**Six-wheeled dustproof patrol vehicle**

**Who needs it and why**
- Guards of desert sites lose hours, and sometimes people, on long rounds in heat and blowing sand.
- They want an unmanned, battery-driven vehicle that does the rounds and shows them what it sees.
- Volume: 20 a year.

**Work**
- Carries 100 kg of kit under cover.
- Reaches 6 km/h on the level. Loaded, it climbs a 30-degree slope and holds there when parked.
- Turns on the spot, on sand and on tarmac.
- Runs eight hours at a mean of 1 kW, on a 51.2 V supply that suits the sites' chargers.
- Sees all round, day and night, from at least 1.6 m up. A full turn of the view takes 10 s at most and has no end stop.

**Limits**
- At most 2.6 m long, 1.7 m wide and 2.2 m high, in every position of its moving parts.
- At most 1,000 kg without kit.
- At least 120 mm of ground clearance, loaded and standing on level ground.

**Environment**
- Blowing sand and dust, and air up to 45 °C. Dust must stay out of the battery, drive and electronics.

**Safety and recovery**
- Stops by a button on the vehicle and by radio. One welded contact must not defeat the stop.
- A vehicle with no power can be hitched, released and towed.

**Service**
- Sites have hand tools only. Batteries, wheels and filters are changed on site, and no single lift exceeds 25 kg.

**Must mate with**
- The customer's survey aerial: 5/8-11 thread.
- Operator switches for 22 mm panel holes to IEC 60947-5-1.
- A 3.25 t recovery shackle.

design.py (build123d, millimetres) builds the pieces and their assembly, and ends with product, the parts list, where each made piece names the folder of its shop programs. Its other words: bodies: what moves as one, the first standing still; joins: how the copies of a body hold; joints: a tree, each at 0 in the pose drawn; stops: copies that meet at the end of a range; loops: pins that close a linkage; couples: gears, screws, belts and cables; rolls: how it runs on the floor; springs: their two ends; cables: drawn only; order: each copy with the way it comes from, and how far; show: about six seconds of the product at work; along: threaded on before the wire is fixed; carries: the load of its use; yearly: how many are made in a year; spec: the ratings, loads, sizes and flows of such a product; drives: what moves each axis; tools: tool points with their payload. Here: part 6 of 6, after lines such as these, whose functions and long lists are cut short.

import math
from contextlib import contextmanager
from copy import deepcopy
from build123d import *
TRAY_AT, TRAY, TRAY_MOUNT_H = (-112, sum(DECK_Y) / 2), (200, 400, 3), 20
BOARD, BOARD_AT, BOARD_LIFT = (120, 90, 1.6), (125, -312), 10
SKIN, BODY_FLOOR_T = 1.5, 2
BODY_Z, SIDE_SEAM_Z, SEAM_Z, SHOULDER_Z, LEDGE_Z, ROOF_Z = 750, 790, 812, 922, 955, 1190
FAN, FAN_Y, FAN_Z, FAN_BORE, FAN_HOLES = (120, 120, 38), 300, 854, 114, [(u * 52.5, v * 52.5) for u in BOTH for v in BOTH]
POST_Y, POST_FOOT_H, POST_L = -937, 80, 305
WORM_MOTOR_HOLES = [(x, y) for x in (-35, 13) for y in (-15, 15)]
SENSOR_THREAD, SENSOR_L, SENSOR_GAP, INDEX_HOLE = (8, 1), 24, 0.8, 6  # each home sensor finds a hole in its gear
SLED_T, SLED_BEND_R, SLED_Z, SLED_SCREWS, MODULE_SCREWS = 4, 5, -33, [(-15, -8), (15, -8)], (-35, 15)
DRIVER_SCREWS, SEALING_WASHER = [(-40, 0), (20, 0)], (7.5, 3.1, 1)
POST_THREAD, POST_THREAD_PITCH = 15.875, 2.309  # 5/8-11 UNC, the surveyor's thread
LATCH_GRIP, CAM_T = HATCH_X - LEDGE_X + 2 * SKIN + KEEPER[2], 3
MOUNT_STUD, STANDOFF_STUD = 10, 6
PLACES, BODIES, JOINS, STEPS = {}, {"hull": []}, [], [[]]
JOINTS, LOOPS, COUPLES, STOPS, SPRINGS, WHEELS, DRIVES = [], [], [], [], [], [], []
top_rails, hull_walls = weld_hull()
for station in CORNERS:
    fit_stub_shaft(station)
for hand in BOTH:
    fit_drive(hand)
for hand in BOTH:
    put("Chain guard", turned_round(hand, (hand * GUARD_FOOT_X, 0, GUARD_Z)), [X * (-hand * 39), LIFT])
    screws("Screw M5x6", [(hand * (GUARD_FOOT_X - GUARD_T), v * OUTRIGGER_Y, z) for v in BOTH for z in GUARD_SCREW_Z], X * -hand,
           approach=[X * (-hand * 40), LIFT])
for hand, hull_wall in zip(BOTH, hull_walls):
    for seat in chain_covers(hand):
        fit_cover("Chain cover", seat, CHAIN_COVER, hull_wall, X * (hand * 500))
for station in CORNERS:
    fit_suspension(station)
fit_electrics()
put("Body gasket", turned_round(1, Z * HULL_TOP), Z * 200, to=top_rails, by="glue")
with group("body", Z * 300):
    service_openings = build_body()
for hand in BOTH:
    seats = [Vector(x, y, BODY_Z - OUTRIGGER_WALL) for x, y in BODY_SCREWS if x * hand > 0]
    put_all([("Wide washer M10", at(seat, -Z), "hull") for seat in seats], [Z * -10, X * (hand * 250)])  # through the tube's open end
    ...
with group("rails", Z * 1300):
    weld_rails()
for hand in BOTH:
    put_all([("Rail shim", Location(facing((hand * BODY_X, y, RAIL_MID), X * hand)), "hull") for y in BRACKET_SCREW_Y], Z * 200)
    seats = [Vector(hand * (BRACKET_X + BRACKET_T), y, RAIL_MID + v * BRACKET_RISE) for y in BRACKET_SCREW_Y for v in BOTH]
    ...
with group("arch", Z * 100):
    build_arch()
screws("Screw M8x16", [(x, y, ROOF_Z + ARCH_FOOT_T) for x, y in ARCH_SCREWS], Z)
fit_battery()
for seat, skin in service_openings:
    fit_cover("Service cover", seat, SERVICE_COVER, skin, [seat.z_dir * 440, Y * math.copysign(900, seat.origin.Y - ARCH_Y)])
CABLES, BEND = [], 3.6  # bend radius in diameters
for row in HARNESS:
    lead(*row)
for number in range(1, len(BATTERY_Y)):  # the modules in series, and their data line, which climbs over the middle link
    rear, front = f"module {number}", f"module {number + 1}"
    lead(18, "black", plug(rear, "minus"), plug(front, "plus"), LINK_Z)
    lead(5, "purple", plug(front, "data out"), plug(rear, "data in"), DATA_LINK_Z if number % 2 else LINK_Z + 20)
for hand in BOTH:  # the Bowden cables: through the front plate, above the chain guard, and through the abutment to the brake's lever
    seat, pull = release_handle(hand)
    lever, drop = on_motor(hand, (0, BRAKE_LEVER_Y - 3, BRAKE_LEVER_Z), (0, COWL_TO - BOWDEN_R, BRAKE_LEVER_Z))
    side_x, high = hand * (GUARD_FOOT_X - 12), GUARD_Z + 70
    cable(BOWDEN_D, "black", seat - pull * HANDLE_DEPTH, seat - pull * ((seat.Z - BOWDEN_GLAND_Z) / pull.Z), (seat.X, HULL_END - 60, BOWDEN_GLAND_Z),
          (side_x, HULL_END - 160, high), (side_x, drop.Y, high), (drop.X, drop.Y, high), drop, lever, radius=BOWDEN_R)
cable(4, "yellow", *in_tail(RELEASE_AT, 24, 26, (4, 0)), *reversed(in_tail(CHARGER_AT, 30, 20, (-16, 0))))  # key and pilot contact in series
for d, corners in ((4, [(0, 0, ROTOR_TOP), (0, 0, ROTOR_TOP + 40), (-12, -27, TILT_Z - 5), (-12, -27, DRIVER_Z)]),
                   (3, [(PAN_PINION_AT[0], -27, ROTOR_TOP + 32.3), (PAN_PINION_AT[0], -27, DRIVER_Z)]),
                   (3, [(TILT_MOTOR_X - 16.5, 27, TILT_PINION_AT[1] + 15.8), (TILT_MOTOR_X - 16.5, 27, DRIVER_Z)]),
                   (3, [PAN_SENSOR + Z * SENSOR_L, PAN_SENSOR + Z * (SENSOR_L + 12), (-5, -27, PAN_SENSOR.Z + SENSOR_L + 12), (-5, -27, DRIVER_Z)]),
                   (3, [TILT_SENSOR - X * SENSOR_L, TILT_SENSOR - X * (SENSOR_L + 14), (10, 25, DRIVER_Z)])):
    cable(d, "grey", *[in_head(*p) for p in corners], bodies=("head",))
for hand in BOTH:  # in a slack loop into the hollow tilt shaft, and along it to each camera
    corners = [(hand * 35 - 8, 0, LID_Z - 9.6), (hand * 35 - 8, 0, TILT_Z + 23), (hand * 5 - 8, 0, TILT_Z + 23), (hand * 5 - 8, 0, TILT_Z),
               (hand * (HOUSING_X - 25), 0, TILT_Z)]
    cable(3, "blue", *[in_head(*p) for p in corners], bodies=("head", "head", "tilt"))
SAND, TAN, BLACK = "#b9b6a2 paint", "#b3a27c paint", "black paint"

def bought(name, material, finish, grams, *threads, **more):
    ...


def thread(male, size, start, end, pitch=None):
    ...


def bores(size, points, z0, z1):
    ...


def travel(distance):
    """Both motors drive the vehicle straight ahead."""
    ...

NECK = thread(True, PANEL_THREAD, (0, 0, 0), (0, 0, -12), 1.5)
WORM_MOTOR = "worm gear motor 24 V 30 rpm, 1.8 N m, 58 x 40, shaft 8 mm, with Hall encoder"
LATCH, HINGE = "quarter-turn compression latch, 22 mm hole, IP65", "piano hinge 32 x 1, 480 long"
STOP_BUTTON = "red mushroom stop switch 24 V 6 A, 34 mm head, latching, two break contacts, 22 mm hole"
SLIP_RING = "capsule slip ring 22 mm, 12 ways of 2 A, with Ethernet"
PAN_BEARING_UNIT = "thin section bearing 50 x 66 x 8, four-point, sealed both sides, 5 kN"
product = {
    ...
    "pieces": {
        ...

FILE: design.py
        "Fan controller": bought("fan speed controller 48 V 5 A, four outputs, with thermostat, CAN in and out", "aluminium", "aluminium", 200),
        "Fuse box": bought("fuse box 80 V with slow 300 A main fuse, 80 A charging fuse, three 10 A, one 5 A and two 1 A fuses and negative busbar",
                           "aluminium", "black plastic", 680),
        "Converter 24 V": bought("DC converter 48 V to 24 V, 15 A", "aluminium", "aluminium", 700),
        "Converter 12 V": bought("DC converter 48 V to 12 V, 15 A", "aluminium", "aluminium", 700),
        "Safety relay": bought("two-channel safety relay 24 V 6 A, seven contacts, with feedback loop and manual reset", "aluminium", "yellow plastic", 300),
        "Stop receiver": bought("wireless stop receiver 24 V, two channels", "aluminium", "orange plastic", 250),
        "Inertial sensor": bought("inertial sensor 12 V, CAN in and out", "aluminium", "orange paint", 90),
        "Head junction": bought("junction box with two fuses and surge protection, for 24 V and Ethernet", "aluminium", "dark grey paint", 260),
        "Board standoff": bought("hexagon standoff M3 x 10, male and female", "brass", "nickel", 2, thread(True, 3, (0, 0, 0), (0, 0, -STANDOFF_STUD)),
                                 thread(False, 3, (0, 0, BOARD_LIFT), (0, 0, BOARD_LIFT - 7))),
        "Rubber mount": bought("rubber buffer 25 x 20, M6 stud and M6 thread", "rubber NR", "black rubber", 25, thread(True, 6, (0, 0, 0), (0, 0, -MOUNT_STUD)),
                               thread(False, 6, (0, 0, TRAY_MOUNT_H), (0, 0, TRAY_MOUNT_H - 8))),
        "Computer": bought("fanless vehicle computer 12 V 40 W, two CAN, six camera inputs, four Ethernet, six serial ports, digital output", "aluminium",
                           "dark grey paint", 1200),
        "Radio": bought("mesh data radio 12 V 15 W", "aluminium", "dark grey paint", 450),
        "Satellite receiver": bought("RTK satellite receiver 12 V 3 W, serial", "aluminium", "dark grey paint", 300),
        "Hinge fixed leaf": bought(HINGE, "steel", SAND, 80),
        "Hinge moving leaf": bought(HINGE, "steel", SAND, 70),
        "Latch housing": bought(LATCH, "zinc", SAND, 70, NECK),
        "Latch spindle": bought(LATCH, "zinc", SAND, 18, *bores(3, [(0, 0)], 0.2 - LATCH_GRIP - CAM_T, 9 - LATCH_GRIP - CAM_T)),
        "Latch cam": bought(LATCH, "steel", "zinc steel", 16),
        "Latch screw": bought("flanged screw M3 x 6 for the latch cam", "steel", "zinc steel", 1, thread(True, 3, (0, 0, 0), (0, 0, -6))),
        "Fan": bought("axial fan 120 x 120 x 38, 48 V 36 W, 380 m3/h, 360 Pa, with M4 inserts", "PBT-GF30", "black plastic", 330, *bores(4, FAN_HOLES, 0, FAN[2])),
        "Fan filter": bought("pleated dust filter cassette 340 x 126 x 60 in a gasketed frame, 60 Pa at 140 m3/h", "ABS", "black plastic", 320),
        "Gland": bought("cable gland M22 x 1.5 with multi-hole insert, IP68", "PA6", "black plastic", 12, NECK),
        "Rod aerial": bought("glass-fibre rod aerial 610 mm with bulkhead mount", "glass fibre", "black plastic", 260, NECK),
        "Small camera": bought("sealed wide-angle camera 12 V 2 W, 22 mm hole", "PA6", "black plastic", 60, NECK),
        "Lidar": bought("spinning lidar 12 V 15 W, 32 lines, on a flat base with two dowel holes", "aluminium", "dark grey paint", 650),
        "Large gland": bought("cable gland M32 x 1.5 for 20 mm conduit, IP68", "PA6", "black plastic", 30, thread(True, 32, (0, 0, 0), (0, 0, -12), 1.5)),
        "Large gland nut": bought("gland lock nut M32 x 1.5", "PA6", "black plastic", 5, thread(False, 32, (0, 0, 0), (0, 0, 6), 1.5)),
        "Aerial post": bought("survey pole extension 305 mm, 5/8-11 both ends", "aluminium", "#c9a53a paint", 150,
                              thread(True, POST_THREAD, (0, 0, 0), (0, 0, -15), POST_THREAD_PITCH),
                              thread(True, POST_THREAD, (0, 0, POST_L), (0, 0, POST_L + 15), POST_THREAD_PITCH)),
        "Satellite aerial": bought("multi-band satellite survey aerial 130 mm, 5/8-11", "ASA", "#22252e plastic", 380,
                                   thread(False, POST_THREAD, (0, 0, 0), (0, 0, 18), POST_THREAD_PITCH)),
        "Stop button": bought(STOP_BUTTON, "PA6", "black plastic", 45, NECK),
        "Stop button head": bought(STOP_BUTTON, "PA6", "red plastic", 12),
        "Battery gauge": bought("battery gauge 48 V with display, 22 mm hole, IP65", "PA6", "black plastic", 35, NECK),
        "Key switch": bought("master switch 60 V 10 A, 22 mm hole, IP65", "PA6", "black plastic", 55, NECK),
        "Service socket": bought("Ethernet service socket with cap, 22 mm hole, IP67", "PA6", "dark grey plastic", 25, NECK),
        "Sonar": bought("ultrasonic distance sensor 12 V, range 2 m, serial, 22 mm hole", "PA6", "black plastic", 25, NECK),
        "Wide washer M8": bought("hardened washer DIN 6340 8.4 x 23 x 4", "steel", "zinc steel", 11),
        "Wide washer M10": bought("hardened washer DIN 6340 10.5 x 28 x 4", "steel", "zinc steel", 17),
        "Pan bearing outer ring": bought(PAN_BEARING_UNIT, "bearing steel 100Cr6", "bright steel", 45),
        "Pan bearing inner ring": bought(PAN_BEARING_UNIT, "bearing steel 100Cr6", "bright steel", 25),
        "Pan seal": bought("shaft seal 55 x 63 x 5", "rubber NBR", "black rubber", 7),
        "Tilt seal": bought("double-lip shaft seal 25 x 35 x 5", "rubber NBR", "black rubber", 5),
        "Sealing washer": bought("bonded sealing washer M3", "steel", "zinc steel", 0.3),
        "Home sensor": bought("inductive sensor M8 x 1, 24 long, 12 V, 3 mm range", "brass", "nickel", 8,
                              thread(True, SENSOR_THREAD[0], (0, 0, 0), (0, 0, SENSOR_L), SENSOR_THREAD[1])),
        "Sensor nut": {"bought": "ISO4035 M8x1"},
        "Stop pin": {"bought": "ISO2338 6x16"},
        "Conduit fitting": bought("conduit fitting M25 x 1.5 for 20 mm conduit, IP68", "PA6", "black plastic", 15, thread(True, 25, (0, 0, 0), (0, 0, -12))),
        "Slip ring stator": bought(SLIP_RING, "PA6", "black plastic", 20),
        "Slip ring rotor": bought(SLIP_RING, "PA6", "black plastic", 6),
        "O-ring": {"bought": "ORING 21x2"},
        "Worm motor": bought(WORM_MOTOR, "zinc", "zinc alloy", 390, *bores(4, WORM_MOTOR_HOLES, 0, -6)),
        "Worm motor shaft": bought(WORM_MOTOR, "steel", "steel", 19),
        "Tilt bearing outer ring": {"bought": "BEARING 6003"},
        "Tilt bearing inner ring": {"bought": "BEARING 6003"},
        "Zoom camera": bought("zoom block camera 2560 x 1440, 12 V 5 W, with network board", "aluminium", "black plastic", 330,
                              *bores(4, [(0, y) for y in MODULE_SCREWS], SLED_Z + SLED_T, SLED_Z + SLED_T + 8)),
        "Day window cell": bought("glass window 50 mm in a sealed cell", "aluminium", BLACK, 14),
        "Day window glass": bought("glass window 50 mm in a sealed cell", "glass", "#4c5570 plastic", 15),
        "Thermal camera": bought("thermal camera 384 x 288 with infrared lamp, 12 V 8 W", "aluminium", "black plastic", 420,
                                 *bores(4, [(0, y) for y in MODULE_SCREWS], SLED_Z + SLED_T, SLED_Z + SLED_T + 8)),
        "Thermal window cell": bought("germanium window 58 mm in a sealed cell", "aluminium", TAN, 14),
        "Thermal window glass": bought("germanium window 58 mm in a sealed cell", "glass", "#5d6578 plastic", 15),
        "Lamp window cell": bought("infrared filter window 34 mm in a sealed cell", "aluminium", TAN, 14),
        "Lamp window glass": bought("infrared filter window 34 mm in a sealed cell", "glass", "#4c5570 plastic", 15),
        "Head driver": bought("pan-tilt driver board 24 V, two 3 A bridges, 12 V output, Ethernet switch", "FR4", "green", 60, *bores(3, DRIVER_SCREWS, 0, -7)),
    },
    "bodies": BODIES,
    "joins": JOINS,
    "joints": JOINTS,
    "loops": LOOPS,
    "couples": COUPLES,
    "stops": STOPS,
    "springs": SPRINGS,
    "drives": DRIVES,
    "tools": [{"on": "Body floor-1", "at": [0, 0, BODY_Z + BODY_FLOOR_T], "payload_kg": 100}],
    "rolls": {"along": [0, 1, 0], "wheels": WHEELS},
    # Supply rails:
    #   51.2 V, 240 A rated, 360 A peak: four battery modules in series, 300 A main fuse, isolator, line contactor and contactor, in single cores of
    #     95 mm2; then a 150 A fuse and 35 mm2 to each motor controller (120 A rated, 200 A peak). Behind the isolator lie the 80 A fuse of the
    #     charging socket (63 A, two cores of 16 mm2), 10 A each for key switch and converters, 5 A for the fans (1 mm2), and 1 A each for the
    #     charge lamp and the gauge (0.5 mm2)
    #   24 V, 15 A: fuse box, key switch and converter to the brake board and the head junction
    #   12 V, 15 A: fuse box, key switch and converter to the computer, which feeds each sensor and the radio through its data lead
    # Drivers and inputs:
    #   each wheel motor (three cores of 35 mm2) with its encoder, thermistor and brake switch: its controller, which eases off as the motor warms
    #     and refuses to drive while the brake is released by hand
    #   both brakes (1.3 A each), the contactor's coil (0.3 A) and both controllers' enable inputs: the brake board
    #   four fans (0.75 A each): the fan controller, by its own thermostat and by the temperatures of battery, motors and controllers
    #   pan and tilt motors (3 A) with their encoders and home sensors, and both cameras: the head driver, through the conduit and the slip ring
    # The computer's ports:
    #   CAN 1 runs through the left motor controller to the right one; CAN 2 through the inertial sensor, the fan controller and the four battery
    #     modules. The computer and the last unit on each line have their 120 ohm terminator switched on
    #   Ethernet: head junction, radio, lidar, service socket. Serial: satellite receiver, four sonars. Camera inputs: six small cameras
    # Stop circuit: the stop button and the stop receiver feed the safety relay. Its contacts carry the line contactor's coil, the contactor's coil,
    #   both torque-off channels of the controllers, the spring brakes and the pan and tilt motors; the cameras stay on. Both contactors' mirror
    #   contacts lie in its feedback loop, so it cannot be reset while one is welded. The relay is reset from the stop's transmitter.
    #   The board drops contactor, enable inputs and brakes too when the computer's heartbeat fails for 0.5 s.
    #   The towing key's break contact and the charging socket's pilot contact lie in the circuit of the contactor's coil and the enable inputs, so
    #   the vehicle cannot drive with the key turned or the charger plugged in. The key's make contact lifts the brakes while the safety relay is
    #   closed, so the tow bar must be on first; a dead vehicle is hitched by its tow eyes and then released by the two handles above
    #   them, which need no power
    "cables": CABLES,
    "order": STEPS[0],
    "show": [{"move": {**travel(900), "pan": 160}, "seconds": 2}, {"move": {"tilt": -45, "pan": 250}, "seconds": 1.5},
             {"move": {**travel(2000), "tilt": 50}, "seconds": 1.5}, {"move": {"tilt": 0, "pan": 360}, "seconds": 1}],
    "carries": [{"on": ["Body floor-1"], "newtons": 1000}],
    "spec": {"grams": 867000, "size": [1500, 2340, 1890], "volts": 51.2, "watts": 1000, "run_hours": 8},  # the mass is an estimate
}
